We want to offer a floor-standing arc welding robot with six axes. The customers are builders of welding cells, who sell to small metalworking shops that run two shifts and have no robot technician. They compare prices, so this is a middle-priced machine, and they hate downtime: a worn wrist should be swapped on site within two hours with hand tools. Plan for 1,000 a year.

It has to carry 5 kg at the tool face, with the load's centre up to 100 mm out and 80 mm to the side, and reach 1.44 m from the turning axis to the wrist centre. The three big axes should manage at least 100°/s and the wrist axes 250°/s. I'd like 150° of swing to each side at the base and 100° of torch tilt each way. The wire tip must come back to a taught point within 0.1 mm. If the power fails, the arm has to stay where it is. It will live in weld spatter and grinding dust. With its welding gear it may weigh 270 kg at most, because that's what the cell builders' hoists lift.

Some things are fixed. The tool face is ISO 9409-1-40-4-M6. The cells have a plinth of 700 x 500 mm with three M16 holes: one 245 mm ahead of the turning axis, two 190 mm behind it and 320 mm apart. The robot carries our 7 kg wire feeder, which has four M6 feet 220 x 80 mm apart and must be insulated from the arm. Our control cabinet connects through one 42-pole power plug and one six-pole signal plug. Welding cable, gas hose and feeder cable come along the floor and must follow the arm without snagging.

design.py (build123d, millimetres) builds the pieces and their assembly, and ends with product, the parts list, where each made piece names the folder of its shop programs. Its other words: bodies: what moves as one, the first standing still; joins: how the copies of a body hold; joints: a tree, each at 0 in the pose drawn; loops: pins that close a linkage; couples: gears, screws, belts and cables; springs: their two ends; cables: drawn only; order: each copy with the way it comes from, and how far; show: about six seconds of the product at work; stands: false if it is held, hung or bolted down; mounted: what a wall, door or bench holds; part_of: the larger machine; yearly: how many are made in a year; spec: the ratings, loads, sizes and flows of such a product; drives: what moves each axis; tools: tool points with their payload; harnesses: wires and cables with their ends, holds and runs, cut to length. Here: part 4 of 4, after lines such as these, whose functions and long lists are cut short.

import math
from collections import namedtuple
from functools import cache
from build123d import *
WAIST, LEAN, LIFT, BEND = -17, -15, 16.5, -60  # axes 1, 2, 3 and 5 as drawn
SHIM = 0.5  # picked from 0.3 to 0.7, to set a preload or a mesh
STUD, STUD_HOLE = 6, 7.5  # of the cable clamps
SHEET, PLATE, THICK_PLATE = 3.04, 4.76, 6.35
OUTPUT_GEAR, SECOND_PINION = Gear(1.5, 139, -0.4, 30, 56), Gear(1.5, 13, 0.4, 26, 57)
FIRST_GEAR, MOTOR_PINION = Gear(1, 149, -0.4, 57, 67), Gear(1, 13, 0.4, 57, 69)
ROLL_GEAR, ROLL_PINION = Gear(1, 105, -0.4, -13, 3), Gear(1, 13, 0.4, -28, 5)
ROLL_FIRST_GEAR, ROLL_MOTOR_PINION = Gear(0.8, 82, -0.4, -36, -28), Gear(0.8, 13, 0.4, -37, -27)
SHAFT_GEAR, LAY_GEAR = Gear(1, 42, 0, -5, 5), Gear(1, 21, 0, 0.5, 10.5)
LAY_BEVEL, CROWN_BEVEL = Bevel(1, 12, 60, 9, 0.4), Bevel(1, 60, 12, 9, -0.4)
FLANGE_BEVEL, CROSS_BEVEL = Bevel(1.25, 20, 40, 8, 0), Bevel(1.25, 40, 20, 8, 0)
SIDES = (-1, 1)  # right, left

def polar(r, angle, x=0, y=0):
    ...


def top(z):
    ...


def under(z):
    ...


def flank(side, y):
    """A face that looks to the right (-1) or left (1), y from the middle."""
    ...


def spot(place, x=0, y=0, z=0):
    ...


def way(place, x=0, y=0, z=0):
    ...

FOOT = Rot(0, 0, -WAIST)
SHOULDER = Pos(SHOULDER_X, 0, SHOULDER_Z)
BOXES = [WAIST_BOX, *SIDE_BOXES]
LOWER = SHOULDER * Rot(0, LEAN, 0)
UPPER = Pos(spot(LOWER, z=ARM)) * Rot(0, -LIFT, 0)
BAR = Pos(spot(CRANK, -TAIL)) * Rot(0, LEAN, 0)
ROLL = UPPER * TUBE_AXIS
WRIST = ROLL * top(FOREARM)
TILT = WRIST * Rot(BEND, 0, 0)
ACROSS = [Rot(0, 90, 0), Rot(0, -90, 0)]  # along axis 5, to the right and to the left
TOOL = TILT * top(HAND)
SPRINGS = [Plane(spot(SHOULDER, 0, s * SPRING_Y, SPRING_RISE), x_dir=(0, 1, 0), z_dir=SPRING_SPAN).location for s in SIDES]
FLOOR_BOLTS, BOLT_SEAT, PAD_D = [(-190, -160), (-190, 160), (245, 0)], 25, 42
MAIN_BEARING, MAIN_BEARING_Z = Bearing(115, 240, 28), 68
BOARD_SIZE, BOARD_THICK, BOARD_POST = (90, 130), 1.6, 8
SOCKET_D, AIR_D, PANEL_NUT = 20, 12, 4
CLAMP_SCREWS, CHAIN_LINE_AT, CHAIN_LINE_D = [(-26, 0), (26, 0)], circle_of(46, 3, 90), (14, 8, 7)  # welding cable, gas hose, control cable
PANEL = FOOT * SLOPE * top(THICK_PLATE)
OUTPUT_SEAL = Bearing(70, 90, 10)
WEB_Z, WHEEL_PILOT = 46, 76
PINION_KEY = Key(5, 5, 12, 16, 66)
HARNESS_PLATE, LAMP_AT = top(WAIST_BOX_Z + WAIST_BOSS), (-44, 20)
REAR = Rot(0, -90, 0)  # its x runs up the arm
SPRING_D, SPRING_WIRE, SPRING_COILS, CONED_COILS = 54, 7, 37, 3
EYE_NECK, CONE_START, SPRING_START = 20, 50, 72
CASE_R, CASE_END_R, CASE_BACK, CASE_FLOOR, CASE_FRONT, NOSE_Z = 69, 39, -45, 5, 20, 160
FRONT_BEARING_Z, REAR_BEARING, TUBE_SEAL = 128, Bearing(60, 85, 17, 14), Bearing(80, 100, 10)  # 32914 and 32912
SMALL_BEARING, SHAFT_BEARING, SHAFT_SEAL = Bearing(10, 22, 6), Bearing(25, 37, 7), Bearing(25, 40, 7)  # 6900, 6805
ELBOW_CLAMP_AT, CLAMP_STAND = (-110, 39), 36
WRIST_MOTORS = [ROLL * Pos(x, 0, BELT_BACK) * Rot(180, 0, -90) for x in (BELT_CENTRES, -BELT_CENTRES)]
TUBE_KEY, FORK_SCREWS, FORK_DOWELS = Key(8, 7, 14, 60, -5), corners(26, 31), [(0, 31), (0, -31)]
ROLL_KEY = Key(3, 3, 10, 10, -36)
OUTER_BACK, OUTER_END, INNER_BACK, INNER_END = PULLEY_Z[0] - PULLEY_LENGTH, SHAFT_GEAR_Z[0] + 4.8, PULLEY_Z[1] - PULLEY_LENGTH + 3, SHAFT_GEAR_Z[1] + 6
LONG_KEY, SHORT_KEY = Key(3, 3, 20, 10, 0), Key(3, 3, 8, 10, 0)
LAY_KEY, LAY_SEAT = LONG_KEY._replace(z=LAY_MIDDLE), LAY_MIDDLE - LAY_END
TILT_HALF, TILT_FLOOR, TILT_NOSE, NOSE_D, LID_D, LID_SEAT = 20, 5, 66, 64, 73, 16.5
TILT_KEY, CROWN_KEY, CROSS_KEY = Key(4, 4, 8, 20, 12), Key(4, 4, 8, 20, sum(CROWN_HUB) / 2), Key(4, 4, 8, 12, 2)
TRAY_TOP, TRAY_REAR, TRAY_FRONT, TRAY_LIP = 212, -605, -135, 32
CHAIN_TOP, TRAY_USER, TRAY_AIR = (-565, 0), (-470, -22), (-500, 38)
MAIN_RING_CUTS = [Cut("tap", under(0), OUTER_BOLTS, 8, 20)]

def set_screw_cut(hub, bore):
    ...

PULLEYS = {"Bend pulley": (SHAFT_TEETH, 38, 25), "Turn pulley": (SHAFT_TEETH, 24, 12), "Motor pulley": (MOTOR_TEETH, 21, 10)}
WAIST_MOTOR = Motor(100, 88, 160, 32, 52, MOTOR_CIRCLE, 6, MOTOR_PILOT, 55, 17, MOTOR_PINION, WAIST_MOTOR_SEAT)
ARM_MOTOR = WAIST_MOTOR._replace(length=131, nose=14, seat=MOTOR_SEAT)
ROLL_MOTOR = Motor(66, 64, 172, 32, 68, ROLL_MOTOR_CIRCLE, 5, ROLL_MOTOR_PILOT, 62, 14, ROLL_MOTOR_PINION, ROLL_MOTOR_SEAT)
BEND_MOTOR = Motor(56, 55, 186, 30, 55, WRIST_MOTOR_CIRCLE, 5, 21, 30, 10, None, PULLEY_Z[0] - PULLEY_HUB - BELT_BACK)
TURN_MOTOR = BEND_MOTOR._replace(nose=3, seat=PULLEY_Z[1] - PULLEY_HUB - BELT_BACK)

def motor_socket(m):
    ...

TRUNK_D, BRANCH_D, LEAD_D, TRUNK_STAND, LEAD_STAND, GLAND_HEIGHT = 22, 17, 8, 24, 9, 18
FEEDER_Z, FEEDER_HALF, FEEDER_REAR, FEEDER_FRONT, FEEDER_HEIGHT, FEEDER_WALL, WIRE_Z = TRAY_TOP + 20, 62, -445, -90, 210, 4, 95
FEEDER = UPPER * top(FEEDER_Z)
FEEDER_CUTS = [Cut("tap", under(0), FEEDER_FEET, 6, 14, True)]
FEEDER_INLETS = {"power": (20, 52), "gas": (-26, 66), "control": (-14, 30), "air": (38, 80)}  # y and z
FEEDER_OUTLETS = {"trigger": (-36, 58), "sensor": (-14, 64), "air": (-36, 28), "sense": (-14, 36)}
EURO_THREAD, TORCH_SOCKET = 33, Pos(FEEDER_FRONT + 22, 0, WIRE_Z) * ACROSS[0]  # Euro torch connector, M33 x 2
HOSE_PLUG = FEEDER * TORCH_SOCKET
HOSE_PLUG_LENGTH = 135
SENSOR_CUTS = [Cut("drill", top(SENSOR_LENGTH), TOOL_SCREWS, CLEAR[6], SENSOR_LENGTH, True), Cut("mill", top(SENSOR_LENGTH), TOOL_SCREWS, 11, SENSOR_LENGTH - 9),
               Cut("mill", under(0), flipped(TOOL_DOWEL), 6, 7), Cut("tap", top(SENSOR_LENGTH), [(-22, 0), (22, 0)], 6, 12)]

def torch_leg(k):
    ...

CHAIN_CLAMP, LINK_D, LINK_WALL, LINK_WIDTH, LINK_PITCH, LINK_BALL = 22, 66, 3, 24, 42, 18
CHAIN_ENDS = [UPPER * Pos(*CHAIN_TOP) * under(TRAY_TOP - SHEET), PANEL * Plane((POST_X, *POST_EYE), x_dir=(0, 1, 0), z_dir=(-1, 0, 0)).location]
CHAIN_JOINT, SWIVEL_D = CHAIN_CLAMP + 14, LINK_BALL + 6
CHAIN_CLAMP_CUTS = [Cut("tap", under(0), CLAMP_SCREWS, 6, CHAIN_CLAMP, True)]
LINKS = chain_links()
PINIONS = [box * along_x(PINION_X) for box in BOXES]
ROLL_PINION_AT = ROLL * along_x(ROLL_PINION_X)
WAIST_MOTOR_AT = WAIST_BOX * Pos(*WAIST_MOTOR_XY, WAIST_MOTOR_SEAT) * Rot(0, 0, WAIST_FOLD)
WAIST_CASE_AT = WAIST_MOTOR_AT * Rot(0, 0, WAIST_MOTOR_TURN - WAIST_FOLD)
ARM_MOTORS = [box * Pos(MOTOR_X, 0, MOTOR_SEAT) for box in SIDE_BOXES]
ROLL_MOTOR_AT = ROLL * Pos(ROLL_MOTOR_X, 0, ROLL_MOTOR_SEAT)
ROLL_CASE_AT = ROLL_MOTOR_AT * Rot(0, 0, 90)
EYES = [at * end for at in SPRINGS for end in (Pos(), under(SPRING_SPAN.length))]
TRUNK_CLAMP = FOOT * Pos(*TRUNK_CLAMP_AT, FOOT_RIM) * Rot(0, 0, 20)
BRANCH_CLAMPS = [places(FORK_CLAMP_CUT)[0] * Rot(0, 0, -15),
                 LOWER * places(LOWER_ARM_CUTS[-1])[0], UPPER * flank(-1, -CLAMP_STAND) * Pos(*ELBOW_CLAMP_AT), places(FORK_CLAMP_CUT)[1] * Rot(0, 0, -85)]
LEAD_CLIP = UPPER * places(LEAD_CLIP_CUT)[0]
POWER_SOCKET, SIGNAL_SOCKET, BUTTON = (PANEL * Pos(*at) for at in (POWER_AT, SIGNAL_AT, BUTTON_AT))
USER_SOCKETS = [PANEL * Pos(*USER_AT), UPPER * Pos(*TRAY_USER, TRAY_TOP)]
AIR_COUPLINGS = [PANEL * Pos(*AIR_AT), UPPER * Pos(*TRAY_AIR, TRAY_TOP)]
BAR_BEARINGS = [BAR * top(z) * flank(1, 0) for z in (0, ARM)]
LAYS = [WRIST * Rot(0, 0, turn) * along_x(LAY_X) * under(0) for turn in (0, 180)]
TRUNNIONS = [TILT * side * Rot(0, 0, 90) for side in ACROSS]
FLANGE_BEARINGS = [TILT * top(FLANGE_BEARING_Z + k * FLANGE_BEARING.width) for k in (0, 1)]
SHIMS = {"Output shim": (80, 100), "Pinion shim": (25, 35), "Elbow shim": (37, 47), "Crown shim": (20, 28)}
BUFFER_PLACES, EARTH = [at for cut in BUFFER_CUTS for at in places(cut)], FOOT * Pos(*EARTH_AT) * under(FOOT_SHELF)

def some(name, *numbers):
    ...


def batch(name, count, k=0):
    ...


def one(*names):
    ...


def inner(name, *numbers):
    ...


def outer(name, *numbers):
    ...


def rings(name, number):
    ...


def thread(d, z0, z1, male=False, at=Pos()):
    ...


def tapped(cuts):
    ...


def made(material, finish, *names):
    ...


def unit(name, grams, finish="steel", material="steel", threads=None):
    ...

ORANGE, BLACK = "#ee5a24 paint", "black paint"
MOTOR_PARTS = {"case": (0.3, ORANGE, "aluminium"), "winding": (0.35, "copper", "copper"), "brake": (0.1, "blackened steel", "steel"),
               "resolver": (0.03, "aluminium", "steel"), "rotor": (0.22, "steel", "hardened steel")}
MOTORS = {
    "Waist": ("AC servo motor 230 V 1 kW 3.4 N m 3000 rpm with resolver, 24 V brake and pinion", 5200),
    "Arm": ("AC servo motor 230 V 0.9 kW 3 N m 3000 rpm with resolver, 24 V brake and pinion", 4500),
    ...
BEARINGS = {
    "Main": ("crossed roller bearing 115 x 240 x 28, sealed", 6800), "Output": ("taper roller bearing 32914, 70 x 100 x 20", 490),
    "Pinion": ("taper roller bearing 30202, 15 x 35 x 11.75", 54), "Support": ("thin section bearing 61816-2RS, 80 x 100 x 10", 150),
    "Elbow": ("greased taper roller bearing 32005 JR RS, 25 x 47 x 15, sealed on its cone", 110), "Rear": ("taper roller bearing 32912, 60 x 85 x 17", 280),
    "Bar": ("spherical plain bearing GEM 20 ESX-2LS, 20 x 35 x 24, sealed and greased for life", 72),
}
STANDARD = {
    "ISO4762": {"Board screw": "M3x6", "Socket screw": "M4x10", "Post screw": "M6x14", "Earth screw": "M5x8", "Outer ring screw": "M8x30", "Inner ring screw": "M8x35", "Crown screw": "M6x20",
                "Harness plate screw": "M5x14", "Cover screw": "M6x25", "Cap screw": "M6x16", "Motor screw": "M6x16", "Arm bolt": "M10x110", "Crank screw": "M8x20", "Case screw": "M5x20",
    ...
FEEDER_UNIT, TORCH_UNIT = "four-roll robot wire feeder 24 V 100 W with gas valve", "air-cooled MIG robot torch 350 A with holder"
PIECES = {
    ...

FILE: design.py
    **made("aluminium 6061-T6", ORANGE, "Wrist cover"),
    **made("case-hardening steel 16MnCr5", "steel", "Output wheel", "Pinion shaft", "First wheel", "Roll wheel", "Roll pinion shaft", "Roll first wheel", "Bend gear", "Turn gear", "Lay gear", "Cross shaft"),
    **made("alloy steel 42CrMo4", "steel", "Waist shaft", "Shoulder shaft", "Clamp ring", "Bend shaft", "Turn shaft", "Bend trunnion", "Hollow trunnion", "Tilt lid", "Tool flange"),
    **made("steel C45", "steel", "Guide tube", "Guide rod"),
    **made("alloy steel 42CrMo4", ORANGE, "Crank pin", "Anchor pin", "Elbow stub", "Nose ring"),
    **made("mild steel S235", ORANGE, "Bottom cover", "Connector plate", "Harness plate"), **made("mild steel S235", BLACK, "Feeder tray"),
    **made("structural steel S355", ORANGE, "Lifting lug"), **made("structural steel S355", BLACK, "Chain post", "Feeder strut"),
    **made("steel DC01", "steel", "Coupling plate"),
    **made("FR4", "green", "Measuring board"),
    **{name: {"bought": f"{family} {size}"} for family, sizes in STANDARD.items() for name, size in sizes.items()},
    **{f"{name} motor {part}": unit(text, round(grams * share), *look) for name, (text, grams) in MOTORS.items() for part, (share, *look) in MOTOR_PARTS.items()},
    **{f"{name} bearing {ring} ring": unit(text, round(grams * share), "ground steel", "bearing steel") for name, (text, grams) in BEARINGS.items() for ring, share in (("inner", 0.58), ("outer", 0.42))},
    **{f"Flange bearing {ring} ring": unit("angular contact bearing 7003 AC, 17 x 35 x 10, matched for a light preload back to back", grams, "ground steel", "bearing steel")
       for ring, grams in (("inner", 12), ("outer", 27))},
    **{f"{name} bearing {ring} ring": unit(f"sealed ball bearing {size}", grams, "ground steel", "bearing steel")
       for name, size, *weights in (("Eye", "6001-2RS, 12 x 28 x 8", 7, 14), ("Tilt", "6804-2RS, 20 x 32 x 7", 6, 12)) for ring, grams in zip(("inner", "outer"), weights)},
    **{name: unit(f"timing pulley HTD 5M, {count} teeth, 15 mm belt, bore {bore} with keyway", 3 * count, "aluminium", "aluminium", tapped(set_screw_cut(hub, bore))) for name, (count, hub, bore) in PULLEYS.items()},
    **{name: unit(f"NBR lip seal with garter spring, shaft {s.bore}, seat {s.outside}, {s.width} wide", s.bore / 2, "black rubber", "rubber NBR")
       for name, s in (("Output seal", OUTPUT_SEAL), ("Tube seal", TUBE_SEAL), ("Shaft seal", SHAFT_SEAL))},
    **{name: unit(f"hardened and lapped bevel gear, module {gear.module}, {gear.teeth} teeth", grams, material="hardened steel")  # from a gear cutter, to these sizes
       for name, gear, grams in (("Lay pinion", LAY_BEVEL, 50), ("Crown wheel", CROWN_BEVEL, 135), ("Cross wheel", CROSS_BEVEL, 100), ("Turn pinion", FLANGE_BEVEL, 26))},
    **{name: unit(f"parallel key DIN 6885 A {k.width} x {k.height} x {k.length}", round(0.007 * k.width * k.height * k.length, 1)) for name, k in (("Pinion key", PINION_KEY), ("Tube key", TUBE_KEY), ("Roll key", ROLL_KEY),
       ("Long key", LONG_KEY), ("Short key", SHORT_KEY), ("Wrist key", TILT_KEY))},
    "Floor bolt": unit("M16 floor anchor screw", 85, "blackened steel"),
    "Balance spring": unit(f"close-wound tension spring {SPRING_D} x {SPRING_WIRE} with coned ends, free length {SPRING_WIRE * (SPRING_COILS + 2 * CONED_COILS + 1)}", 1920, ORANGE, "spring steel"),
    "Belt": unit("timing belt HTD 190-5M-15", 11, "black rubber", "rubber"),
    "Wheel pin": unit("spring pin ISO 8752 8 x 20", 5), "Roll stop pin": unit("spring pin ISO 8752 6 x 30", 4),
    "Crank washer": unit("large washer 8.4 x 30 x 2", 10), "Eye washer": unit("large washer DIN 9021 M5", 1.5, "blackened steel"),
    "Thrust washer": unit("bronze thrust washer 12 x 19 x 1", 1.5, "bronze", "phosphor bronze"), "Gear washer": unit("shim ring DIN 988 12 x 18 x 1", 1.1),
    "Needle bearing": unit("drawn cup needle bearing HK1210, 12 x 16 x 10", 4.6, "ground steel", "bearing steel"), "Grease cap": unit("rubber-covered sealing cap 28 x 4", 4, "black rubber", "rubber NBR"),
    "Shaft bush": unit("sintered bronze bush 12.7 x 19 x 12", 13, "bronze", "sintered bronze"),
    "Tube nut": unit("lock nut KM12, M60 x 2", 160, threads=[thread(60, 0, 11)]), "Flange nut": unit("lock nut KM3, M17 x 1", 13, threads=[thread(17, 0, 5)]),
    "Oil plug": unit("screw plug DIN 908 M12 x 1.5 with copper ring", 14, ORANGE, threads=[thread(12, 0, -10.5, True)]),
    "Buffer": unit("polyurethane buffer sleeve 16 x 26 x 22", 9, "black rubber", "TPU"), "Buffer pin": unit("hardened dowel pin 16 m6 x 40, steel, ISO 8734", 62, material="hardened steel"),
    "Waist friction shim": unit("diamond-coated friction shim 46 x 69 x 0.15", 2), "Arm friction shim": unit("diamond-coated friction shim 16.2 x 69 x 0.15", 3.5),
    **{name: unit(f"shim ring DIN 988 {bore} x {outside} x {SHIM}", round(0.003 * (outside ** 2 - bore ** 2), 1)) for name, (bore, outside) in SHIMS.items()},
    "Insulator": unit("stand-off insulator 20 x 20, M6", 16, "black plastic", "bakelite", [thread(6, 0, -12, True), thread(6, 20, 11)]),
    "Board post": unit("hexagon standoff M3 x 8, male and female", 1.6, "brass", "brass", [thread(3, 0, -4, True), thread(3, BOARD_POST, 2)]),
    "Trunk clamp": unit("hinged cable clamp 22 on an M4 stud", 30, "black plastic", "PA6", [thread(4, 0, -4, True)]),
    "Harness clamp": unit("hinged cable clamp 17 on an M6 stud", 30, "black plastic", "PA6", [thread(STUD, 0, -STUD, True)]),
    "Lead clip": unit("hinged cable clamp 8 on an M6 stud", 6, "black plastic", "PA6", [thread(STUD, 0, -STUD, True)]),
    "Gland": unit("split cable gland M32 x 1.5", 25, "black plastic", "PA6", [thread(32, 0, -6, True)]),
    "Lamp": unit("LED signal lamp 24 V 0.5 W, red, M6 stud", 25, "#ff2a10 plastic", "PC", [thread(STUD, 0, -STUD, True)]),
    "Power socket": unit("heavy-duty bulkhead socket 10B, 42 pins, 400 V 10 A", 150, "grey paint", "aluminium"),
    "Power plug": unit("heavy-duty hood plug 10B, 42 pins, 400 V 10 A", 210, "grey paint", "aluminium"),
    "Signal socket": unit("M23 panel socket, 6 pins", 45, "nickel", "brass", [thread(SOCKET_D, 0, -12, True), thread(SOCKET_D, 4, 16, True)]),
    "Signal plug": unit("M23 plug, 6 pins", 90, "black plastic", "PA6", [thread(SOCKET_D, 0, 10)]),
    "User socket": unit("M23 panel socket, 12 pins", 45, "nickel", "brass", [thread(SOCKET_D, 0, -12, True)]),
    "Air coupling": unit("bulkhead push-in fitting 6 mm, 10 bar", 20, "brass", "brass", [thread(AIR_D, 0, -12, True)]),
    "Brake release button": unit("panel push button 20 mm, 24 V 5 A", 20, "black plastic", "PA6", [thread(SOCKET_D, 0, -12, True)]),
    "Socket nut": unit("panel lock nut M20 x 1.5", 6, "nickel", "brass", [thread(SOCKET_D, 0, PANEL_NUT)]),
    "Coupling nut": unit("panel lock nut M12 x 1.5", 4.5, "nickel", "brass", [thread(AIR_D, 0, PANEL_NUT)]),
    "Feeder base": unit(FEEDER_UNIT, 1200, "#1d1f24 plastic", "PC"), "Feeder lid": unit(FEEDER_UNIT, 650, "#1d1f24 plastic", "PC"),
    "Feeder drive": unit(FEEDER_UNIT, 5100, "aluminium", "aluminium"),
    "Hose plug": unit("Euro torch plug with kink guard", 250, "#a23a22 plastic", "PA6", [thread(EURO_THREAD, 0, 10)]),
    "Collision sensor": unit("insulated torch mount with collision switch, ISO 9409-1-40-4-M6", 650, "aluminium", "aluminium", tapped(SENSOR_CUTS)),
    "Torch holder": unit(TORCH_UNIT, 410, "aluminium", "aluminium"), "Torch body": unit(TORCH_UNIT, 500, "#5a3530 plastic", "PA6"), "Torch neck": unit(TORCH_UNIT, 350, "copper", "copper"),
    **{f"{name} chain clamp": unit(f"end clamp of a robot cable chain, with {joint}", 100, "black plastic", "PA6", tapped(CHAIN_CLAMP_CUTS)) for name, joint in (("Upper", "swivel"), ("Lower", "ball"))},
    "Chain swivel": unit("end clamp of a robot cable chain, with swivel", 15, "black plastic", "PA6"),
    "Chain link": unit("ball and socket link of a robot cable chain, 66 across", 32, "#1d1f24 plastic", "PA6"),
}
for name in ("Cover screw", "Cap screw", "Motor screw", "Lug screw", "Stub screw", "Case screw", "Roll motor screw", "Belt housing screw", "Wrist motor screw", "Wrist cover screw", "Main bearing outer ring"):
    PIECES[name]["finish"] = ORANGE  # sprayed with the assembled arm
PIECES["Floor bolt"]["hosted"] = True
PIECES["Main bearing outer ring"]["threads"] = tapped(MAIN_RING_CUTS)
PIECES["Feeder base"]["threads"] = [*tapped(FEEDER_CUTS), thread(EURO_THREAD, -2, 10, True, TORCH_SOCKET)]


def motor_case(name, number=1):
    return [f"{name} motor {part}-{number}" for part in list(MOTOR_PARTS)[:-1]]


def motor(name, number=1):
    return [f"{name} motor {part}-{number}" for part in MOTOR_PARTS]


TRAINS = range(3)
SHAFTS, MAIN_MOTORS = ["Waist shaft-1", *batch("Shoulder shaft", 2)], [("Waist", 1), ("Arm", 1), ("Arm", 2)]
ROTORS = [motor(*m)[-1] for m in MAIN_MOTORS]
FLOORS, ROOFS = ["Waist cover-1", "Frame-1", "Frame-1"], ["Frame-1", *batch("Gearbox cover", 2)]


def output(k):
    return [SHAFTS[k], f"Output wheel-{k + 1}", *batch("Wheel screw", 8, k), *batch("Wheel pin", 2, k), *inner("Output", 2 * k + 1, 2 * k + 2)]


EYE_BODIES = ["right lower eye", "right upper eye", "left lower eye", "left upper eye"]
LINK_BODIES = [f"link {k + 1}" for k in range(len(LINKS))]
GUIDES = ["Guide tube-1", "Guide rod-1", "Guide tube-2", "Guide rod-2"]
BODIES = {
    "foot": ["Foot-1", *output(0)],
    "frame": [*one("Frame", "Waist cover", "Stop pin", "Harness plate", "Gland", "Lamp"), *some("Harness clamp", 1, 4), *inner("Main", 1), *batch("Inner ring screw", 12), *batch("Harness plate screw", 3),
              *outer("Output", *range(1, 7)), *outer("Pinion", *range(1, 7)), *batch("Output seal", 4), *batch("Gearbox cover", 2), *batch("Cover dowel", 6), *batch("Cover screw", 36),
              *batch("Oil plug", 6), *batch("Bearing cap", 2), *batch("Cap screw", 6), *[c for m in MAIN_MOTORS for c in motor_case(*m)], *batch("Motor seal", 3), *batch("Motor screw", 12),
              *batch("Buffer", 4), *batch("Buffer pin", 4), *batch("Output shim", 3), *batch("Pinion shim", 3),
              *batch("Lifting lug", 2), *batch("Lug screw", 4), *batch("Anchor pin", 2), *batch("Anchor nut", 2), *inner("Eye", 1, 3)],
    **{f"pinion {k + 1}": [f"Pinion shaft-{k + 1}", f"Pinion key-{k + 1}", f"First wheel-{k + 1}", *inner("Pinion", 2 * k + 1, 2 * k + 2)] for k in TRAINS},
    **{f"rotor {k + 1}": [ROTORS[k]] for k in TRAINS},
    "lower arm": [*one("Lower arm", "Centre pin", "Arm friction shim"), *output(1), *batch("Arm bolt", 6), *batch("Elbow shim", 2),
                  *outer("Support", 1), *outer("Elbow", 1, 2), "Harness clamp-2"],
    "crank": [*one("Crank", "Crank pin", "Crank washer", "Crank screw"), *output(2), "Centre pin-2", "Arm friction shim-2", *batch("Arm bolt", 6, 1),
              *inner("Support", 1), *inner("Bar", 1)],
    "bar": ["Parallel bar-1", *outer("Bar", 1, 2)],
    **{body: [f"Spring eye-{k + 1}", GUIDES[k], *outer("Eye", k + 1), *[f"Balance spring-{k // 2 + 1}"] * (k % 2 == 0)] for k, body in enumerate(EYE_BODIES)},
    "upper arm": [*one("Elbow housing", "Tail pin", "Tube seal", "Gear cover", "Roll stop dowel", "Sunk case screw", "Roll motor seal", "Belt housing", "Feeder tray", "Feeder base", "Feeder lid",
                       "Feeder drive", "Hose plug", "Upper chain clamp", "Lead clip"), "User socket-2", "Air coupling-2", "Socket nut-4", "Coupling nut-2", "Harness clamp-3", "Oil plug-7",
                  *inner("Bar", 2), *inner("Eye", 2, 4), *inner("Elbow", 1, 2), *outer("Output", 7), *outer("Rear", 1), *outer("Roll", 1, 2),
                  *[c for name in ("Elbow stub", "Eye washer", "Eye screw", "Case dowel", "Case screw", "Belt", "Feeder strut", "Chain screw") for c in batch(name, 2)], "Shaft seal-2",
                  *[c for name in ("Roll motor screw", "Belt housing screw", "Strut screw", "Insulator", "Insulator screw") for c in batch(name, 4)],
                  *batch("Stub screw", 8), *batch("Wrist motor screw", 8), *batch("Tray screw", 6), *batch("Tray nut", 6), *motor_case("Roll"), *motor_case("Bend"), *motor_case("Turn")],
    "tube": [*one("Arm tube", "Tube key", "Roll wheel", "Roll stop pin", "Tube nut", "Shaft seal", "Wrist fork"), *inner("Output", 7), *inner("Rear", 1), *outer("Shaft", 1, 2), *outer("Tilt", 1, 2),
             *outer("Lay", 1, 2), *[c for name in ("Fork dowel", "Needle bearing", "Wrist cover", "Grease cap") for c in batch(name, 2)], *batch("Fork screw", 4), *batch("Wrist cover screw", 8)],
    "pinion 4": [*one("Roll pinion shaft", "Roll key", "Roll first wheel"), *inner("Roll", 1, 2)],
    "rotor 4": one("Roll motor rotor"),
    "tilt": [*one("Tilt body", "Tilt lid", "Bend trunnion", "Hollow trunnion", "Crown wheel", "Crown shim", "Nose ring"), *batch("Wrist key", 2), *batch("Lid screw", 6), *batch("Nose screw", 4),
             "Shaft seal-3", *batch("Needle bearing", 2, 1), *inner("Tilt", 1, 2), *outer("Flange", 1, 2)],
    "lay shaft 5": ["Lay pinion-1", "Lay gear-1", "Long key-5", *inner("Lay", 1)], "lay shaft 6": ["Lay pinion-2", "Lay gear-2", "Long key-6"],
    "bend shaft": [*one("Bend shaft", "Bend gear", "Bend pulley", "Set screw", "Long key", "Short key"), *batch("Shaft bush", 2), *inner("Shaft", 1, 2)],
    "rotor 5": [*one("Bend motor rotor", "Motor pulley"), "Set screw-3", "Long key-3"],
    "flange": [*one("Tool flange", "Flange nut", "Turn pinion", "Tool dowel", "Collision sensor", "Torch holder", "Torch body", "Torch neck"), *inner("Flange", 1, 2),
               *batch("Tool screw", 4), *batch("Holder screw", 2)],
    "cross shaft": [*one("Cross shaft", "Cross wheel", "Thrust washer"), "Crown wheel-2", "Crown shim-2", *batch("Wrist key", 2, 1)],
    "lay carry": inner("Lay", 2), "turn carry": one("Gear washer"),
    "turn shaft": [*one("Turn shaft", "Turn gear", "Turn pulley"), "Set screw-2", "Long key-2", "Short key-2"],
    "rotor 6": ["Turn motor rotor-1", "Motor pulley-2", "Set screw-4", "Long key-4"],
    **{body: [f"Chain link-{k + 1}"] for k, body in enumerate(LINK_BODIES)},
    "swivel": ["Chain swivel-1"],
}


def pressed(host, copies):
    return [[copy, host, "press"] for copy in copies]


JOINS = [  # the upper cup of each output shaft slides in its seat, and the preload holds it
    *[join for k in TRAINS for join in (
        *pressed(FLOORS[k], [*outer("Output", 2 * k + 1), *outer("Pinion", 2 * k + 1), f"Output seal-{k + 1}"]), *pressed(ROOFS[k], outer("Pinion", 2 * k + 2)),
        *pressed(f"Output wheel-{k + 1}", batch("Wheel pin", 2, k)),
        *pressed(SHAFTS[k], [*inner("Output", 2 * k + 1, 2 * k + 2), *batch("Wheel pin", 2, k)]), *pressed(f"Pinion shaft-{k + 1}", [f"First wheel-{k + 1}", *inner("Pinion", 2 * k + 1, 2 * k + 2)]))],
    *pressed("Frame-1", ["Output seal-4", *batch("Cover dowel", 6), *batch("Anchor pin", 2), *batch("Buffer pin", 4)]), *pressed("Waist cover-1", one("Stop pin")),
    *[[sleeve, pin, "press"] for sleeve, pin in zip(batch("Buffer", 4), batch("Buffer pin", 4))], *[[f"Centre pin-{n}", SHAFTS[n], "glue"] for n in (1, 2)],
    [*outer("Support", 1), "Lower arm-1", "glue"], *pressed("Lower arm-1", outer("Elbow", 1, 2)), *pressed("Crank-1", ["Crank pin-1", *inner("Support", 1)]),
    *pressed("Parallel bar-1", outer("Bar", 1, 2)),
    *[join for k in range(4) for join in (*pressed(f"Spring eye-{k + 1}", outer("Eye", k + 1)), [GUIDES[k], f"Spring eye-{k + 1}", "glue"])],
    *[join for n in (1, 2) for join in pressed(f"Elbow stub-{n}", inner("Elbow", n))],
    *pressed("Elbow housing-1", [*one("Tail pin", "Tube seal"), *outer("Output", 7), *outer("Rear", 1), *batch("Case dowel", 2)]),
    *pressed("Gear cover-1", ["Shaft seal-2", "Roll stop dowel-1"]),
    *pressed("Arm tube-1", [*inner("Output", 7), "Shaft seal-1", *batch("Fork dowel", 2)]), *pressed("Roll wheel-1", one("Roll stop pin")),
    *pressed("Roll pinion shaft-1", ["Roll first wheel-1", *inner("Roll", 1, 2)]),
    *pressed("Bend shaft-1", ["Bend gear-1", *batch("Shaft bush", 2), *inner("Shaft", 1, 2)]), *pressed("Turn shaft-1", one("Turn gear")),
    *pressed("Lay pinion-1", ["Lay gear-1", *inner("Lay", 1)]), *pressed("Lay pinion-2", ["Lay gear-2"]),
    *[join for n in (1, 2) for join in ([*outer("Lay", n), "Wrist fork-1", "glue"], [f"Grease cap-{n}", f"Wrist cover-{n}", "press"])],
    *pressed("Wrist fork-1", batch("Needle bearing", 2)), *pressed("Bend trunnion-1", [*one("Tilt body", "Crown wheel"), *inner("Tilt", 1)]),
    *pressed("Hollow trunnion-1", ["Tilt lid-1", *batch("Needle bearing", 2, 1), *inner("Tilt", 2)]), *pressed("Cross shaft-1", ["Cross wheel-1", "Crown wheel-2"]),
    *pressed("Nose ring-1", ["Shaft seal-3"]), *pressed("Tool flange-1", one("Turn pinion", "Tool dowel")),
    ["Power plug-1", "Power socket-1", "snap"],
]


def hinge(name, on, moves, at, **more):
    return {"name": name, "type": "hinge", "on": on, "moves": moves, "at": spot(at), "axis": way(at, z=1), **more}


UP, LEFT = Vector(0, 0, 1), Vector(0, 1, 0)
JOINTS = [
    hinge("axis 1", "foot", "frame", top(MAIN_BEARING_Z + 14), range=[-170 - WAIST, 170 - WAIST]),
    # Axes 2 and 3 move at will; each has its whole range with the other at its zero mark, and the controller limits the angle between them and keeps the bar off the waist motor
    hinge("axis 2", "frame", "lower arm", SHOULDER * flank(1, 0), range=[-70 - LEAN, 70 - LEAN], after={"axis 3": -LIFT}),
    hinge("axis 3", "frame", "crank", SHOULDER * flank(-1, 0), range=[-65 - LIFT, 70 - LIFT], after={"axis 2": -LEAN}),
    hinge("elbow", "lower arm", "upper arm", UPPER * flank(-1, 0)),
    hinge("tail pin", "upper arm", "bar", BAR_BEARINGS[1]),
    hinge("axis 4", "upper arm", "tube", ROLL * top(CASE_FRONT), range=[-150, 150]),
    hinge("axis 5", "tube", "tilt", WRIST * ACROSS[0], range=[-115 - BEND, 115 - BEND]),
    hinge("axis 6", "tilt", "flange", FLANGE_BEARINGS[1], range=[-300, 300]),
    *[hinge(f"pinion {k + 1}", "frame", f"pinion {k + 1}", PINIONS[k] * top(WEB_Z)) for k in TRAINS],
    *[hinge(f"rotor {k + 1}", "frame", f"rotor {k + 1}", at) for k, at in enumerate((WAIST_MOTOR_AT, *ARM_MOTORS))],
    hinge("pinion 4", "upper arm", "pinion 4", ROLL_PINION_AT),
    *[hinge(f"rotor {k + 4}", "upper arm", f"rotor {k + 4}", at) for k, at in enumerate((ROLL_MOTOR_AT, *[m * under(0) for m in WRIST_MOTORS]))],
    hinge("bend shaft", "tube", "bend shaft", ROLL), hinge("lay shaft 5", "tube", "lay shaft 5", LAYS[0] * under(LAY_SEAT)),
    hinge("cross shaft", "tilt", "cross shaft", WRIST * ACROSS[0] * top(-TILT_HALF)),
    hinge("lay carry", "tube", "lay carry", LAYS[1] * under(LAY_SEAT)), hinge("lay shaft 6", "lay carry", "lay shaft 6", LAYS[1] * under(LAY_SEAT)),
    hinge("turn carry", "tube", "turn carry", ROLL * top(OUTER_END)), hinge("turn shaft", "turn carry", "turn shaft", ROLL * top(OUTER_END)),
    *[hinge(body, ("frame", "upper arm")[k % 2], body, EYES[k] * ACROSS[0]) for k, body in enumerate(EYE_BODIES)],
    *[hinge(body, before, body, at, type="ball") for before, body, at in zip(["foot", *LINK_BODIES], LINK_BODIES, LINKS)],
    hinge("swivel", LINK_BODIES[-1], "swivel", CHAIN_ENDS[0] * under(CHAIN_JOINT), type="ball"),
]
LOOPS = [{"between": ["bar", "crank"], "at": spot(BAR), "axis": LEFT},
         *[{"between": ["swivel", "upper arm"], "at": spot(CHAIN_ENDS[0], z=z), "axis": way(CHAIN_ENDS[0], z=1)} for z in (8, CHAIN_CLAMP - 2)],
         *[{"between": [EYE_BODIES[k], EYE_BODIES[k ^ 1]], "type": "slot", "at": spot(EYES[k ^ 1]), "axis": LEFT, "along": way(EYES[k], z=1)} for k in range(4)]]


def geared(follows, drive, ratio, *between):
    return {"follows": follows, "drive": drive, "ratio": ratio, "between": between}


CROWN_RATIO = CROWN_BEVEL.teeth / LAY_BEVEL.teeth
COUPLES = [
    *[geared(f"pinion {k + 1}", f"axis {k + 1}", OUTPUT_GEAR.teeth / SECOND_PINION.teeth, f"Pinion shaft-{k + 1}", f"Output wheel-{k + 1}") for k in TRAINS],
    *[geared(f"rotor {k + 1}", f"pinion {k + 1}", -FIRST_GEAR.teeth / MOTOR_PINION.teeth, ROTORS[k], f"First wheel-{k + 1}") for k in TRAINS],
    geared("pinion 4", "axis 4", -ROLL_GEAR.teeth / ROLL_PINION.teeth, *one("Roll pinion shaft", "Roll wheel")),
    geared("rotor 4", "pinion 4", -ROLL_FIRST_GEAR.teeth / ROLL_MOTOR_PINION.teeth, *one("Roll motor rotor", "Roll first wheel")),
    geared("lay shaft 5", "axis 5", CROWN_RATIO, "Lay pinion-1", "Crown wheel-1"),
    geared("bend shaft", "lay shaft 5", -LAY_GEAR.teeth / SHAFT_GEAR.teeth, "Bend gear-1", "Lay gear-1"),
    geared("cross shaft", "axis 6", FLANGE_BEVEL.teeth / CROSS_BEVEL.teeth, *one("Cross wheel", "Turn pinion")),
    *[geared(*pair, -CROWN_RATIO, "Lay pinion-2", "Crown wheel-2") for pair in (("lay shaft 6", "cross shaft"), ("lay carry", "axis 5"))],
    *[geared(*pair, -LAY_GEAR.teeth / SHAFT_GEAR.teeth, "Turn gear-1", "Lay gear-2") for pair in (("turn shaft", "lay shaft 6"), ("turn carry", "lay carry"))],
    # Both belts also run with axis 4, and the second with axis 5, which the controller makes up for
    {"follows": "rotor 5", "drive": "bend shaft", "between": ["Motor pulley-1", "Bend pulley-1"], "belt": "Belt-1"},
    {"follows": "rotor 6", "drive": "turn shaft", "between": ["Motor pulley-2", "Turn pulley-1"], "belt": "Belt-2"},
]


def put(copies, come=None, travel=60, **more):
    step = {"put": [copies] if isinstance(copies, str) else copies, **more}
    return step if come is None else {**step, "from": come, "travel": travel}


def group(name, first, *steps):
    return {"group": name, "steps": [put(first), *steps]}


def gear_groups(k):
    """The taper bearings come apart: the cones are pressed onto the shafts on the bench, and both shafts go into the cups together, in mesh."""
    out, n = way(BOXES[k], z=1), k + 1
    return [group(f"output {n}", SHAFTS[k], put(f"Output wheel-{n}", out, 80), put(batch("Wheel pin", 2, k), out), put(batch("Wheel screw", 8, k), out),
                  put(inner("Output", 2 * n - 1), -out, 140), put(inner("Output", 2 * n), out)),
            group(f"pinion {n}", f"Pinion shaft-{n}", put(f"Pinion key-{n}", way(BOXES[k], 1)), put(f"First wheel-{n}", out),
                  put(inner("Pinion", 2 * n - 1), -out), put(inner("Pinion", 2 * n), out)),
            group(f"train {n}", f"@output {n}", put(f"@pinion {n}", way(BOXES[k], 1), 80)),
            group(f"motor {n}", motor(*MAIN_MOTORS[k]), put(f"Motor seal-{n}", -out))]


def motor_screws(name, k, at):
    """They go in along the flutes of the motor's case."""
    return [put(copy, path=[way(at, z=20), way(at, *polar(40, 45 + 90 * j))]) for j, copy in enumerate(batch(name, 4, k))]


def side_train(k):
    out, n = way(BOXES[k], z=1), k + 1
    return [put(f"Output seal-{n}", out, 80), put(outer("Output", 2 * n - 1), out), put(outer("Pinion", 2 * n - 1), out), put(f"@train {n}", out, 80),
            put(batch("Cover dowel", 2, k), out), group(f"cover {n}", ROOFS[k], put(f"Pinion shim-{n}", -out), put(outer("Pinion", 2 * n), -out), put(batch("Oil plug", 2, k), out)), put(f"@cover {n}", out),
            put(batch("Cover screw", 12, k), out), put(outer("Output", 2 * n), out), put(f"Output shim-{n}", out), put(f"@motor {n}", out), *motor_screws("Motor screw", k, ARM_MOTORS[k - 1]),
            put(batch("Buffer pin", 2, k - 1), -out, 30), put(batch("Buffer", 2, k - 1), -out, 30)]

def spring_steps(k):
    out, n, along = LEFT * SIDES[k], k + 1, way(SPRINGS[k], z=1)
    return [*[group(f"eye {j}", f"Spring eye-{j}", put(rings("Eye", j), out), put(GUIDES[j - 1], way(EYES[j - 1], z=1))) for j in (2 * n - 1, 2 * n)],
            # Only the end coils are wound in place, by the spring maker; a tool then stretches the spring onto its pins
            group(f"spring {n}", f"@eye {2 * n - 1}", put(f"@eye {2 * n}", along, 340), put(f"Balance spring-{n}", in_place="wound")),
            put(f"@spring {n}", along, 60, turn={"at": spot(SPRINGS[k]), "axis": along.cross(out), "angle": 5}), put(f"Eye washer-{n}", out), put(f"Eye screw-{n}", out),
            put(f"Lifting lug-{n}", out), put(batch("Lug screw", 2, k), out), put(f"Anchor pin-{n}", out),
            put(f"Anchor nut-{n}", path=[out * -16, Vector(120, 0, 0)])]


AHEAD, RIGHT, NOSE, OFF_PANEL, ABOVE = way(ROLL, z=1), -LEFT, way(TILT, z=1), way(PANEL, z=1), way(UPPER, z=1)
KEY_SIDE = way(TRUNNIONS[0], 1)
WRIST_STEPS = [
    group("nose ring", "Nose ring-1", put("Shaft seal-3", NOSE)),
    group("flange", "Tool flange-1", put("@nose ring", -NOSE), put(rings("Flange", 2), -NOSE), put(rings("Flange", 1), -NOSE), put("Flange nut-1", -NOSE), put("Turn pinion-1", -NOSE)),
    group("tilt", "Tilt body-1", put("@flange", NOSE), put(batch("Nose screw", 4), NOSE), put("Cross wheel-1", LEFT), put("Tilt lid-1", LEFT), put(batch("Lid screw", 6), LEFT)),
    group("bend trunnion", "Bend trunnion-1", put(rings("Tilt", 1), LEFT), put("Crown shim-1", RIGHT), put(batch("Wrist key", 2), KEY_SIDE), put("Crown wheel-1", RIGHT)),
    group("hollow trunnion", "Hollow trunnion-1", put("Needle bearing-3", RIGHT), put("Needle bearing-4", LEFT), put(rings("Tilt", 2), RIGHT)),
    group("cross shaft", "Cross shaft-1", put("@hollow trunnion", RIGHT), put("Thrust washer-1", RIGHT), put("Crown shim-2", LEFT), put(batch("Wrist key", 2, 1), KEY_SIDE), put("Crown wheel-2", LEFT)),
    *[group(f"lay shaft {n}", f"Lay pinion-{n}", put(f"Needle bearing-{n}", -AHEAD)) for n in (1, 2)],
    group("wrist", "Wrist fork-1",
          *[step for n, out in ((1, RIGHT), (2, LEFT)) for step in (put(f"@lay shaft {n}", -AHEAD, 80), put(rings("Lay", n), -AHEAD), put(f"Long key-{n + 4}", path=[out * 3, AHEAD * -40]), put(f"Lay gear-{n}", -AHEAD))],
          put("@tilt", AHEAD, 100), put("@cross shaft", LEFT), put("@bend trunnion", RIGHT),
          *[step for k, out in enumerate((RIGHT, LEFT)) for step in (put(f"Wrist cover-{k + 1}", out), put(batch("Wrist cover screw", 4, k), out), put(f"Grease cap-{k + 1}", out))]),
]
ORDER = [
    *[step for k in TRAINS for step in gear_groups(k)],
    group("waist cover", "Waist cover-1", put("Output seal-1", UP), put(outer("Output", 1), UP), put(outer("Pinion", 1), UP), put("Stop pin-1", -UP), put("Oil plug-2", -UP)),
    group("turntable", "Frame-1", put("Output seal-4", -UP, 100), put(one("Output shim", "Pinion shim"), -UP, 90), put(outer("Output", 2), -UP, 90), put(outer("Pinion", 2), -UP, 90),
          put("@train 1", -UP, 100),
          put(batch("Cover dowel", 2), -UP), put("@waist cover", -UP, 140), put(batch("Cover screw", 12), -UP), put("Oil plug-1", UP), put(rings("Main", 1), -UP),
          put(batch("Inner ring screw", 12), -UP), put("Waist friction shim-1", -UP), put("Coupling plate-1", -UP), put("Clamp ring-1", -UP), put(batch("Crown screw", 12), -UP)),
    put("Foot-1"), put("@turntable", UP, 120), put(batch("Outer ring screw", 12), -UP, 35), put("Earth screw-1", -UP, 35),
    put("Harness plate-1", UP, 20), put(batch("Harness plate screw", 3), UP, 20), put("Gland-1", UP, 20), put("Lamp-1", UP, 20), put(some("Harness clamp", 1, 4), LEFT, 10),
    put("@motor 1", UP), *motor_screws("Motor screw", 0, WAIST_CASE_AT), *side_train(1), *side_train(2),
    group("bar", "Parallel bar-1", put(rings("Bar", 1), RIGHT), put(rings("Bar", 2), RIGHT)),
    group("lower arm", "Lower arm-1", put(rings("Support", 1), LEFT), put("Elbow shim-1", RIGHT), put(rings("Elbow", 1), RIGHT), put("Elbow shim-2", LEFT), put(rings("Elbow", 2), LEFT),
          put("Harness clamp-2", way(LOWER, -1), 100),
          put("Crank-1", path=[RIGHT * 24, way(LOWER, z=-220)]), put("@bar", way(LOWER, -1)), put("Crank pin-1", RIGHT, 80), put("Crank washer-1", LEFT), put("Crank screw-1", LEFT)),
    put("@lower arm", way(LOWER, z=1), 320),
    *[step for k, s in enumerate(SIDES) for step in (put(f"Arm friction shim-{k + 1}", Vector(1, 0, 0), 170), put(f"Centre pin-{k + 1}", LEFT * s, 130),
                                                     put(batch("Arm bolt", 6, k), LEFT * s, 130), put(f"Bearing cap-{k + 1}", LEFT * s), put(batch("Cap screw", 3, k), LEFT * s))],
    group("roll wheel", "Roll wheel-1", put("Roll stop pin-1", -AHEAD)),
    group("pinion 4", "Roll pinion shaft-1", put("Roll key-1", RIGHT), put("Roll first wheel-1", -AHEAD)),
    group("gear cover", "Gear cover-1", put("Shaft seal-2", AHEAD), put(rings("Roll", 2), AHEAD), put("Roll stop dowel-1", AHEAD), put("Oil plug-7", -AHEAD)),
    group("shafts", "Bend shaft-1", put("Shaft bush-1", -AHEAD), put("Shaft bush-2", AHEAD), put(rings("Shaft", 1), AHEAD), put("Short key-1", RIGHT), put("Bend gear-1", AHEAD),
          put("Turn shaft-1", AHEAD, 800), put("Gear washer-1", AHEAD), put("Short key-2", RIGHT), put("Turn gear-1", AHEAD)),
    *WRIST_STEPS,
    group("motor 4", motor("Roll"), put("Roll motor seal-1", -AHEAD, 100)),
    *[group(f"motor {k + 5}", motor(name), put(f"Long key-{k + 3}", -ABOVE), put(f"Motor pulley-{k + 1}", AHEAD), put(f"Set screw-{k + 3}", -ABOVE)) for k, name in enumerate(("Bend", "Turn"))],
    group("upper arm", "Elbow housing-1", put(rings("Output", 7), AHEAD), put("Tube seal-1", AHEAD), put("Arm tube-1", AHEAD, 200), put(rings("Rear", 1), -AHEAD, 80),
          put("Tube key-1", path=[RIGHT * 8, AHEAD * -70]), put(rings("Roll", 1), -AHEAD), put("@roll wheel", -AHEAD), put("Tube nut-1", -AHEAD), put("@pinion 4", -AHEAD, 70),
          put(batch("Fork dowel", 2), AHEAD), put("@shafts", AHEAD, 780), put(rings("Shaft", 2), -AHEAD, 110), put("Shaft seal-1", -AHEAD, 110),
          put(batch("Case dowel", 2), -AHEAD), put("@gear cover", -AHEAD, 110), put([*batch("Case screw", 2), "Sunk case screw-1"], -AHEAD),
          put("@wrist", AHEAD), *[put(batch("Fork screw", 2, k), path=[AHEAD * 22, ABOVE * 40 * s]) for k, s in enumerate(SIDES)],
          *[step for n, name in ((1, "Bend"), (2, "Turn")) for step in (put(f"Long key-{n}", RIGHT), put(f"{name} pulley-1", -AHEAD), put(f"Set screw-{n}", RIGHT), put(f"Belt-{n}", in_place="threaded"))],
          put("Belt housing-1", -AHEAD, 70), put(batch("Belt housing screw", 4), -AHEAD), put("@motor 5", -AHEAD, 70), *motor_screws("Wrist motor screw", 0, WRIST_MOTORS[0]),
          put("@motor 6", -AHEAD), *[put(copy, path=[AHEAD * -20, way(WRIST_MOTORS[1], x)]) for copy, x in zip(batch("Wrist motor screw", 4, 1), (25, -25, -25, 25))],
          put("@motor 4", AHEAD, 100), *[put(copy, path=[AHEAD * 20, way(ROLL, y=y)]) for copy, y in zip(batch("Roll motor screw", 4), (30, 30, -30, -30))],
          put("Harness clamp-3", path=[RIGHT * 10, ABOVE * -90]), put("Lead clip-1", RIGHT)),
    put("@upper arm", ABOVE, 120),
    *[step for k, s in enumerate(SIDES) for step in (put(f"Elbow stub-{k + 1}", LEFT * s), put(batch("Stub screw", 4, k), LEFT * s))], put("Tail pin-1", RIGHT, 140),
    *spring_steps(0), *spring_steps(1),
    group("feeder", one("Feeder base", "Feeder lid", "Feeder drive"), put(batch("Insulator", 4), -ABOVE), put("Feeder tray-1", -ABOVE),
          put(batch("Insulator screw", 4), -ABOVE), put(["User socket-2", "Air coupling-2"], ABOVE, 20), put(["Socket nut-4", "Coupling nut-2"], -ABOVE),
          put(one("Upper chain clamp", "Chain swivel"), -ABOVE), put(batch("Chain screw", 2), ABOVE, 20)),
    *[step for k, s in enumerate(SIDES) for step in (put(f"Feeder strut-{k + 1}", LEFT * s), put(batch("Strut screw", 2, k), LEFT * s))],
    put("@feeder", ABOVE), put(batch("Tray screw", 3), RIGHT), put(batch("Tray screw", 3, 1), LEFT),
    *[put(batch("Tray nut", 3, k), path=[RIGHT * 12 * s, ABOVE * -20, AHEAD * -40, LEFT * 100 * s]) for k, s in enumerate(SIDES)],
    group("bottom", "Bottom cover-1", put(batch("Board post", 4), UP), put("Measuring board-1", UP), put(batch("Board screw", 4), UP), put("Trunk clamp-1", UP)),
    put("@bottom", -UP), put(batch("Bottom screw", 6), -UP),
    group("connector plate", "Connector plate-1", put(one("Power socket", "Signal socket", "User socket", "Air coupling", "Brake release button"), OFF_PANEL), put(batch("Socket screw", 4), OFF_PANEL),
          put([*batch("Socket nut", 3), "Coupling nut-1"], -OFF_PANEL), put("Chain post-1", OFF_PANEL), put(batch("Post screw", 2), OFF_PANEL),
          put("Lower chain clamp-1", way(CHAIN_ENDS[1], z=1)), put(batch("Chain screw", 2, 1), way(CHAIN_ENDS[1], z=-1))),
    put("@connector plate", OFF_PANEL), put(batch("Plate screw", 4), OFF_PANEL), put(one("Power plug", "Signal plug"), OFF_PANEL, 30),
    put("Tool dowel-1", NOSE), put("Collision sensor-1", NOSE), put(batch("Tool screw", 4), NOSE, 80), put(one("Torch holder", "Torch body", "Torch neck"), NOSE),
    put(batch("Holder screw", 2), NOSE, 25), put("Hose plug-1", AHEAD),
    *[put(copy, in_place="opened") for copy in batch("Chain link", len(LINKS))],  # each socket springs open over the ball before it
    *[put(f"{name}-{k + 1}", path=[UP * 60, way(FOOT, x, 2 * y)]) for k, (x, y) in enumerate(FLOOR_BOLTS) for name in ("Floor washer", "Floor bolt")],
]


def drive(n, name, number, rated, peak, speed, **more):
    return {"joint": f"axis {n}", "by": [motor(name, number)[0], motor(name, number)[-1]], "rated": rated, "peak": peak, "speed": speed, "brake": True, **more}


# Drives, contactors and the stop circuit are in the control cabinet, whose two cables plug into the foot.
# 230 V, three phases from each drive: 3.6 A to motors 1 to 3, 1.2 A to motors 4 to 6; power socket, robot harness.
# The protective earth comes with them, and goes to each motor and to its own screw in the foot.
# 24 V from the cabinet's brake output: 0.5 A a brake, and the motors-on lamp; power socket, robot harness.
#   A stop cuts both, and the brakes close by spring. The button on the foot asks the cabinet to open them for service.
# 24 V 0.3 A and RS-422: signal socket, board harness, measuring board. A cell on the board keeps the turn counts.
# The board excites and reads the six resolvers and the motors' thermistors; one screened cable each in the robot harness.
# Welding current, gas and the feeder's 24 V come up the link chain; the torch's collision switch reports through its hose.
def end(copy, by, at, **more):
    return {"on": copy, "by": by, "at": spot(at), "out": way(at, z=1), "row": way(at, y=1), **more}


def held(copy, at, stand):
    return {"by": copy, "at": spot(at, z=stand), "along": way(at, 1)}


def breakout(at, point, along):
    return {"at": spot(at, *point), "along": way(at, *along)}


def run(start, length, at, points, finish, cover=None):
    via = [start, length, *[spot(at, *p) for p in points], finish]
    return {"via": via, "cover": cover} if cover else via


def resolver_nets(n):
    """The eight cores of a motor's signal cable; the thermistors of three motors lie in series."""
    side = "AB"[n > 3]
    return [f"EXC_{side}", "GND", f"SIN{n}", "BIAS", f"COS{n}", "BIAS", f"PTC{n}", f"PTC{n + 1}" if n % 3 else "GND"]


def resolver_cable(n):
    cores = [[net, str(8 * ((n - 1) % 3) + k + 1), str(k + 7), CORE_COLOURS[k], 0.05] for k, net in enumerate(resolver_nets(n))]
    return {"kind": "8x0.14 screened robot cable", "d": 5.4, "from": f"resolvers{1 + (n > 3)}", "to": f"motor{n}", "cores": cores}


def motor_wires(n):
    size, amps = ("AWG22", 1.2) if n > 3 else ("AWG20", 3.6)
    leads = [(f"U{n}", f"{size} black", amps), (f"V{n}", f"{size} brown", amps), (f"W{n}", f"{size} grey", amps), ("PE", f"{size} green-yellow", 0),
             (f"BRAKE{n}", "AWG24 red", 0.5), ("0V", "AWG24 blue", 0.5)]
    return [[net, f"power.{6 * n - 5 + k}", f"motor{n}.{k + 1}", f"{wire} flex", load] for k, (net, wire, load) in enumerate(leads)]


def line(name, start, finish, length, points, dressed=False, **kind):
    if dressed:  # it stands in a smooth loop through the points
        loop = Edge.make_spline([Vector(p) for p in points])
        points = [loop @ (k / 14) for k in range(15)]
    via = run("a", length, UPPER, points, "b")
    return {"name": name, "after": "Hose plug-1", "ends": {"a": start, "b": finish}, "runs": [{"via": via, "dressed": True} if dressed else via], "cables": [{"from": "a", "to": "b", **kind}]}


CORE_COLOURS = ["white", "brown", "green", "yellow", "grey", "pink", "blue", "red", "black", "violet", "orange", "white"]
LINK_NETS = ["+24V", "GND", "TX+", "TX-", "RX+", "RX-"]
MOTOR_SOCKETS = [at * Pos(*motor_socket(m)) * under(0) for at, m in zip((WAIST_CASE_AT, *ARM_MOTORS, ROLL_CASE_AT, *WRIST_MOTORS), (WAIST_MOTOR, ARM_MOTOR, ARM_MOTOR, ROLL_MOTOR, BEND_MOTOR, TURN_MOTOR))]
MOTOR_CASES = [motor(*m)[0] for m in (*MAIN_MOTORS, ("Roll",), ("Bend",), ("Turn",))]
ROBOT_HARNESS = {
    "name": "Robot", "after": "Tray nut-6",
    "ends": {
        "power": end("Power plug-1", "heavy-duty 42", POWER_SOCKET * under(-12), drawn="Power socket-1", amps=10, fitted_in_place=True),
        "button": end("Brake release button-1", "screw", BUTTON * under(-24), pitch=6),
        **{f"resolvers{n}": {"board": "Measuring board-1", "ref": f"J{n + 1}", "keyed": f"coding peg {n}"} for n in (1, 2)},
        **{f"user{k + 1}": end(plate, "M23 12", USER_SOCKETS[k] * under(-12), drawn=f"User socket-{k + 1}", fitted_in_place=True) for k, plate in enumerate(one("Connector plate", "Feeder tray"))},
        **{f"air{k + 1}": end(f"Air coupling-{k + 1}", "fitting", at * under(-16)) for k, at in enumerate(AIR_COUPLINGS)},
        **{f"motor{k + 1}": end(MOTOR_CASES[k], "M17 14", at, keyed=f"insert coded {k + 1}", **({"exit": -ABOVE} if k > 3 else {})) for k, at in enumerate(MOTOR_SOCKETS)},
        "earth": {**end("Earth screw-1", "ring M5", EARTH * ACROSS[1]), "row": -UP},
        "lamp": end("Lamp-1", "lead", HARNESS_PLATE * Pos(*LAMP_AT, THICK_PLATE + 6) * flank(1, 13)),
    },
    "holds": {
        "foot": breakout(FOOT, (-150, 90, 34), (1, 0.6, 0)), "trunk": held("Trunk clamp-1", TRUNK_CLAMP, TRUNK_STAND),
        "gland": {"by": "Gland-1", "at": spot(HARNESS_PLATE, z=THICK_PLATE + 6), "along": UP}, "deck": breakout(HARNESS_PLATE, (0, 0, THICK_PLATE + 30), (0, 0, 1)),
        **{name: held(f"Harness clamp-{k + 1}", BRANCH_CLAMPS[k], CLAMP_STAND) for k, name in enumerate(("fork", "arm", "elbow", "side"))},
        "tail": breakout(UPPER, (-195, 2, 41), (-1, 0, 0)), "clip": held("Lead clip-1", LEAD_CLIP, LEAD_STAND), "tray": breakout(UPPER, (-455, 0, 115), (-0.3, 0, 1)),
    },
    "runs": [
        run("power", 145, FOOT, [(-215, 55, 58)], "foot", "braid"), run("button", 210, FOOT, [(-215, -20, 62)], "foot"),
        run("user1", 175, FOOT, [(-255, 45, 28)], "foot"), run("air1", 165, FOOT, [(-250, 68, 26)], "foot"),
        run("resolvers1", 205, FOOT, [(-200, -15, 80), (-185, 50, 60)], "foot"), run("resolvers2", 245, FOOT, [(-200, 25, 72), (-180, 65, 48)], "foot"),
        run("earth", 135, FOOT, [(-175, 35, 42)], "foot"), run("foot", 45, FOOT, [], "trunk", "braid"),
        run("trunk", 620, FOOT, [(0, 130, 22), (90, 85, 19), (100, 20, 19), (50, -5, 26), (8, 0, 62), (0, 0, 100), (0, 0, 220)], "gland", "braid"),
        run("gland", 24, Pos(), [], "deck"), run("deck", 110, Pos(), [(-10, 25, 325), (-35, 48, 295)], "lamp"),
        run("deck", 435, Pos(), [(-40, -22, 358), (-110, -62, 400), (-180, -72, 424), (-228, -70, 385), (-228, -36, 338)], "motor1", "orange sleeve"),
        *[run("deck", 340, Pos(), [(-35, s * 18, 350), (-92, s * 55, 312), (-108, s * 110, 280), (-80, s * 165, 284)], f"motor{n}", "orange sleeve") for n, s in zip((2, 3), SIDES)],
        run("deck", 106, Pos(), [], "side", "braid"), run("side", 118, Pos(), [(-12, -42, 418)], "fork", "braid"),
        run("fork", 430, LOWER, [(-45, -35, -30), (10, -22, 0), (22, -8, 70), (14, 0, 180)], "arm", "braid"),
        run("arm", 450, LOWER, [(12, 0, 420), (12, 0, 540), (0, 0, 605), (-50, 0, 640)], "elbow", "braid"),
        run("elbow", 86, UPPER, [], "tail", "braid"),
        run("tail", 425, UPPER, [(-240, -14, 15), (-235, -48, -45), (-176, -62, -62), (-110, -71, -30), (-55, -72, 32)], "clip", "sleeve"), run("clip", 145, UPPER, [(75, -80, 40)], "motor4", "sleeve"),
        *[run("tail", 405, UPPER, [(-270, s * 8, 10), (-340, s * 20, -20), (-330, s * 32, -70), (-270, s * 38, -55)], f"motor{n}", "sleeve") for n, s in zip((5, 6), SIDES)],
        run("tail", 400, UPPER, [(-260, 0, -15), (-335, 0, -50), (-400, 0, 4)], "tray", "sleeve"), run("tray", 93, UPPER, [], "user2"), run("tray", 110, UPPER, [], "air2"),
    ],
    "wires": [*[wire for n in range(1, 7) for wire in motor_wires(n)],
              ["LAMP", "power.37", "lamp.1", "AWG24 white flex", 0.02], ["0V", "power.38", "lamp.2", "AWG24 blue flex", 0.02],
              ["+24V", "power.39", "button.1", "AWG24 red flex", 0.1], ["RELEASE", "power.40", "button.2", "AWG24 violet flex", 0.1],
              ["PE", "power.41", "earth.1", "AWG16 green-yellow flex", 0]],
    "cables": [*[resolver_cable(n) for n in range(1, 7)], {"kind": "black PU hose 6x4", "d": 6, "from": "air1", "to": "air2"},
               {"kind": "12x0.14 screened robot cable", "d": 6.3, "from": "user1", "to": "user2", "cores": [[f"USER{k + 1}", str(k + 1), str(k + 1), colour, 0.25] for k, colour in enumerate(CORE_COLOURS)]}],
}
BOARD_HARNESS = {
    "name": "Board", "after": "Bottom screw-6",
    "ends": {"signal": end("Signal plug-1", "M23 6", SIGNAL_SOCKET * under(-12), drawn="Signal socket-1"), "board": {"board": "Measuring board-1", "ref": "J1"}},
    "runs": [run("signal", 130, FOOT, [(-272, -18, 40), (-258, -45, 52)], "board", "twisted")],
    "wires": [[net, f"signal.{k + 1}", f"board.{k + 1}", f"AWG24 {CORE_COLOURS[k]} flex", 0.3] for k, net in enumerate(LINK_NETS)],
}
INLETS = {name: FEEDER * Pos(FEEDER_REAR - 10, *at) * ACROSS[1] for name, at in FEEDER_INLETS.items()}
OUTLETS = {name: FEEDER * Pos(FEEDER_FRONT + 18, *at) * ACROSS[0] for name, at in FEEDER_OUTLETS.items()}
CHAIN_LEADS = {name: UPPER * Pos(CHAIN_TOP[0] + x, y, TRAY_TOP - SHEET) for name, (x, y) in zip(FEEDER_INLETS, CHAIN_LINE_AT)}
HOSE_LEADS = {name: HOSE_PLUG * REAR * Pos(x, y, 34) * Rot(0, 25, 0) for name, (x, y) in zip(FEEDER_OUTLETS, ((100, -7), (96, 7), (84, -7), (80, 7)))}
HARNESSES = [
    ROBOT_HARNESS, BOARD_HARNESS,
    # These three are the upper ends of the lines in the chain, which run through its clamp unbroken
    line("Welding lead", end("Upper chain clamp-1", "open", CHAIN_LEADS["power"], body="upper arm"), end("Feeder base-1", "screw", INLETS["power"]), 158, [(-545, 22, 266)], kind="welding cable", d=14),
    line("Gas hose", end("Upper chain clamp-1", "fitting", CHAIN_LEADS["gas"]), end("Feeder base-1", "fitting", INLETS["gas"]), 195, [(-560, -20, 280)], kind="red PU hose 8x6", d=8),
    line("Feeder lead", end("Upper chain clamp-1", "lead", CHAIN_LEADS["control"]), end("Feeder base-1", "M12 8", INLETS["control"], fitted_in_place=True), 83, [], kind="control cable", d=7),
    line("Air hose", end("Air coupling-2", "fitting", AIR_COUPLINGS[1] * top(14)), end("Feeder base-1", "fitting", INLETS["air"]), 115, [], kind="black PU hose 6x4", d=6),
    line("Switch lead", end("Collision sensor-1", "lead", TOOL * top(30) * ACROSS[1] * top(35)),
         end("Torch body-1", "lead", TOOL * torch_leg(0)[0] * top(18) * ACROSS[1] * top(21)), 150, [], kind="sensor cable", d=4),
    line("Trigger lead", end("Feeder base-1", "M12 4", OUTLETS["trigger"], keyed="B-coded"), end("Hose plug-1", "lead", HOSE_LEADS["trigger"]), 650,
         [(80, -36, 228), (182, -34, 205), (246, -30, 240), (226, -24, 322), (142, -16, 388), (75, -10, 402)], True, kind="control cable", d=6),
    line("Sensor lead", end("Feeder base-1", "M12 4", OUTLETS["sensor"]), end("Hose plug-1", "lead", HOSE_LEADS["sensor"]), 590,
         [(95, -14, 262), (195, -12, 232), (232, -8, 265), (190, -2, 335), (115, 4, 382), (65, 7, 394)], True, kind="sensor cable", d=6),
    line("Blow-out hose", end("Feeder base-1", "fitting", OUTLETS["air"]), end("Hose plug-1", "fitting", HOSE_LEADS["air"]), 400,
         [(55, -52, 272), (100, -50, 320), (98, -42, 385), (55, -26, 416)], kind="grey PU hose 6x4", d=6),
    line("Sense lead", end("Feeder base-1", "M12 5", OUTLETS["sense"]), end("Hose plug-1", "lead", HOSE_LEADS["sense"]), 316,
         [(40, -22, 272), (82, -30, 312), (97, -26, 365), (80, -12, 404), (48, 0, 408), (26, 6, 388)], True, kind="grey control cable", d=5),
]
TORCH_HOSE = {"d": 32, "finish": "black rubber", "through": [  # the torch's own hose, with the wire liner
    ["upper arm", spot(HOSE_PLUG, z=HOSE_PLUG_LENGTH), AHEAD], ["upper arm", spot(UPPER, 300, 95, 130), way(UPPER, 0.5, 0.2, -0.85)],
    ["upper arm", spot(UPPER, 440, 135, -40), way(UPPER, 1, 0, 0)], ["tube", spot(UPPER, 640, 130, 40), way(UPPER, 0.8, 0, 0.6)],
    ["tube", spot(UPPER, 800, 75, 105), way(UPPER, 0.8, -0.5, -0.2)], ["flange", spot(TOOL * torch_leg(0)[0]), way(TOOL * torch_leg(0)[0], z=1)]]}
WIRE_CONDUIT = {"d": 16, "finish": "black rubber", "through": [  # from the wire drum
    ["upper arm", spot(FEEDER, FEEDER_REAR - 85, 0, WIRE_Z), -AHEAD], ["upper arm", [-775, 0, 990], [-0.3, 0, -0.95]],
    ["foot", [-888, 0, 410], [-0.25, 0, -1]], ["foot", [-1200, 0, 8], [-1, 0, 0]]]}
# Welding cable, gas hose and control cable come along the floor from the welding set, and pass both clamps and the chain.
CHAIN_LINES = [{"d": size, "finish": "black rubber", "through": [
    ["foot", [-620 + 20 * k, -640 - 10 * k, size / 2], [0.6, 0.8, 0]], ["foot", [-400 + 20 * k, -350 - 10 * k, size / 2 + 8], [0.6, 0.75, 0.25]],
    ["foot", [-310 + 12 * k, -255 - 8 * k, 170], [0.2, 0.2, 1]], *[["foot", spot(CHAIN_ENDS[1], x, y, z), way(CHAIN_ENDS[1], z=1)] for z in (-12, CHAIN_CLAMP)],
    *[[body, spot(at, x, y, LINK_PITCH / 2), way(at, z=1)] for body, at in zip(LINK_BODIES, LINKS)],
    *[["upper arm", spot(CHAIN_ENDS[0], x, -y, z), ABOVE] for z in (CHAIN_CLAMP, 0)]]} for k, ((x, y), size) in enumerate(zip(CHAIN_LINE_AT, CHAIN_LINE_D))]

product = {
    "name": "Six-axis arc welding robot",
    "yearly": 1000,
    "pieces": PIECES, "bodies": BODIES, "joins": JOINS, "joints": JOINTS, "loops": LOOPS, "couples": COUPLES, "order": ORDER,
    # At full reach the springs take about 270 of the 455 N m that weight and payload ask of axis 2.
    "drives": [drive(1, "Waist", 1, 380, 500, 120), drive(2, "Arm", 1, 340, 700, 120), drive(3, "Arm", 2, 340, 700, 120), drive(4, "Roll", 1, 28, 40, 280),
               drive(5, "Bend", 1, 13, 22, 280, **{"with": "axis 4"}), drive(6, "Turn", 1, 6, 10, 280, **{"with": "axis 5"})],  # motor 6 turns with axis 4 too
    "tools": [{"on": "Tool flange-1", "at": spot(TOOL), "payload_kg": 5}],
    "springs": [{"copy": f"Balance spring-{k + 1}", "from": [EYE_BODIES[2 * k], spot(EYES[2 * k], z=SPRING_START)], "to": [EYE_BODIES[2 * k + 1], spot(EYES[2 * k + 1], z=SPRING_START)]} for k in (0, 1)],
    "harnesses": HARNESSES, "cables": [TORCH_HOSE, WIRE_CONDUIT, *CHAIN_LINES],
    "show": [
        {"move": {"axis 1": 35, "axis 2": 40, "axis 3": -22, "axis 4": 25, "axis 5": 15, "axis 6": -40}, "seconds": 1.5},
        {"move": {"axis 1": -15, "axis 2": 48, "axis 3": -16, "axis 4": -25, "axis 5": 10, "axis 6": 40}, "seconds": 2.5, "steady": True},
        {"move": {"axis 1": -45, "axis 2": -25, "axis 3": 5, "axis 4": 50, "axis 5": 85, "axis 6": 90}, "seconds": 1.5},
        {"move": {f"axis {n}": 0 for n in range(1, 7)}, "seconds": 1}],
    "stands": False, "mounted": ["Foot-1", *batch("Floor bolt", 3)], "part_of": "welding cell",
    "spec": {"mates": [["Tool flange-1", "PCD 40"]], "grams": 240000},
}
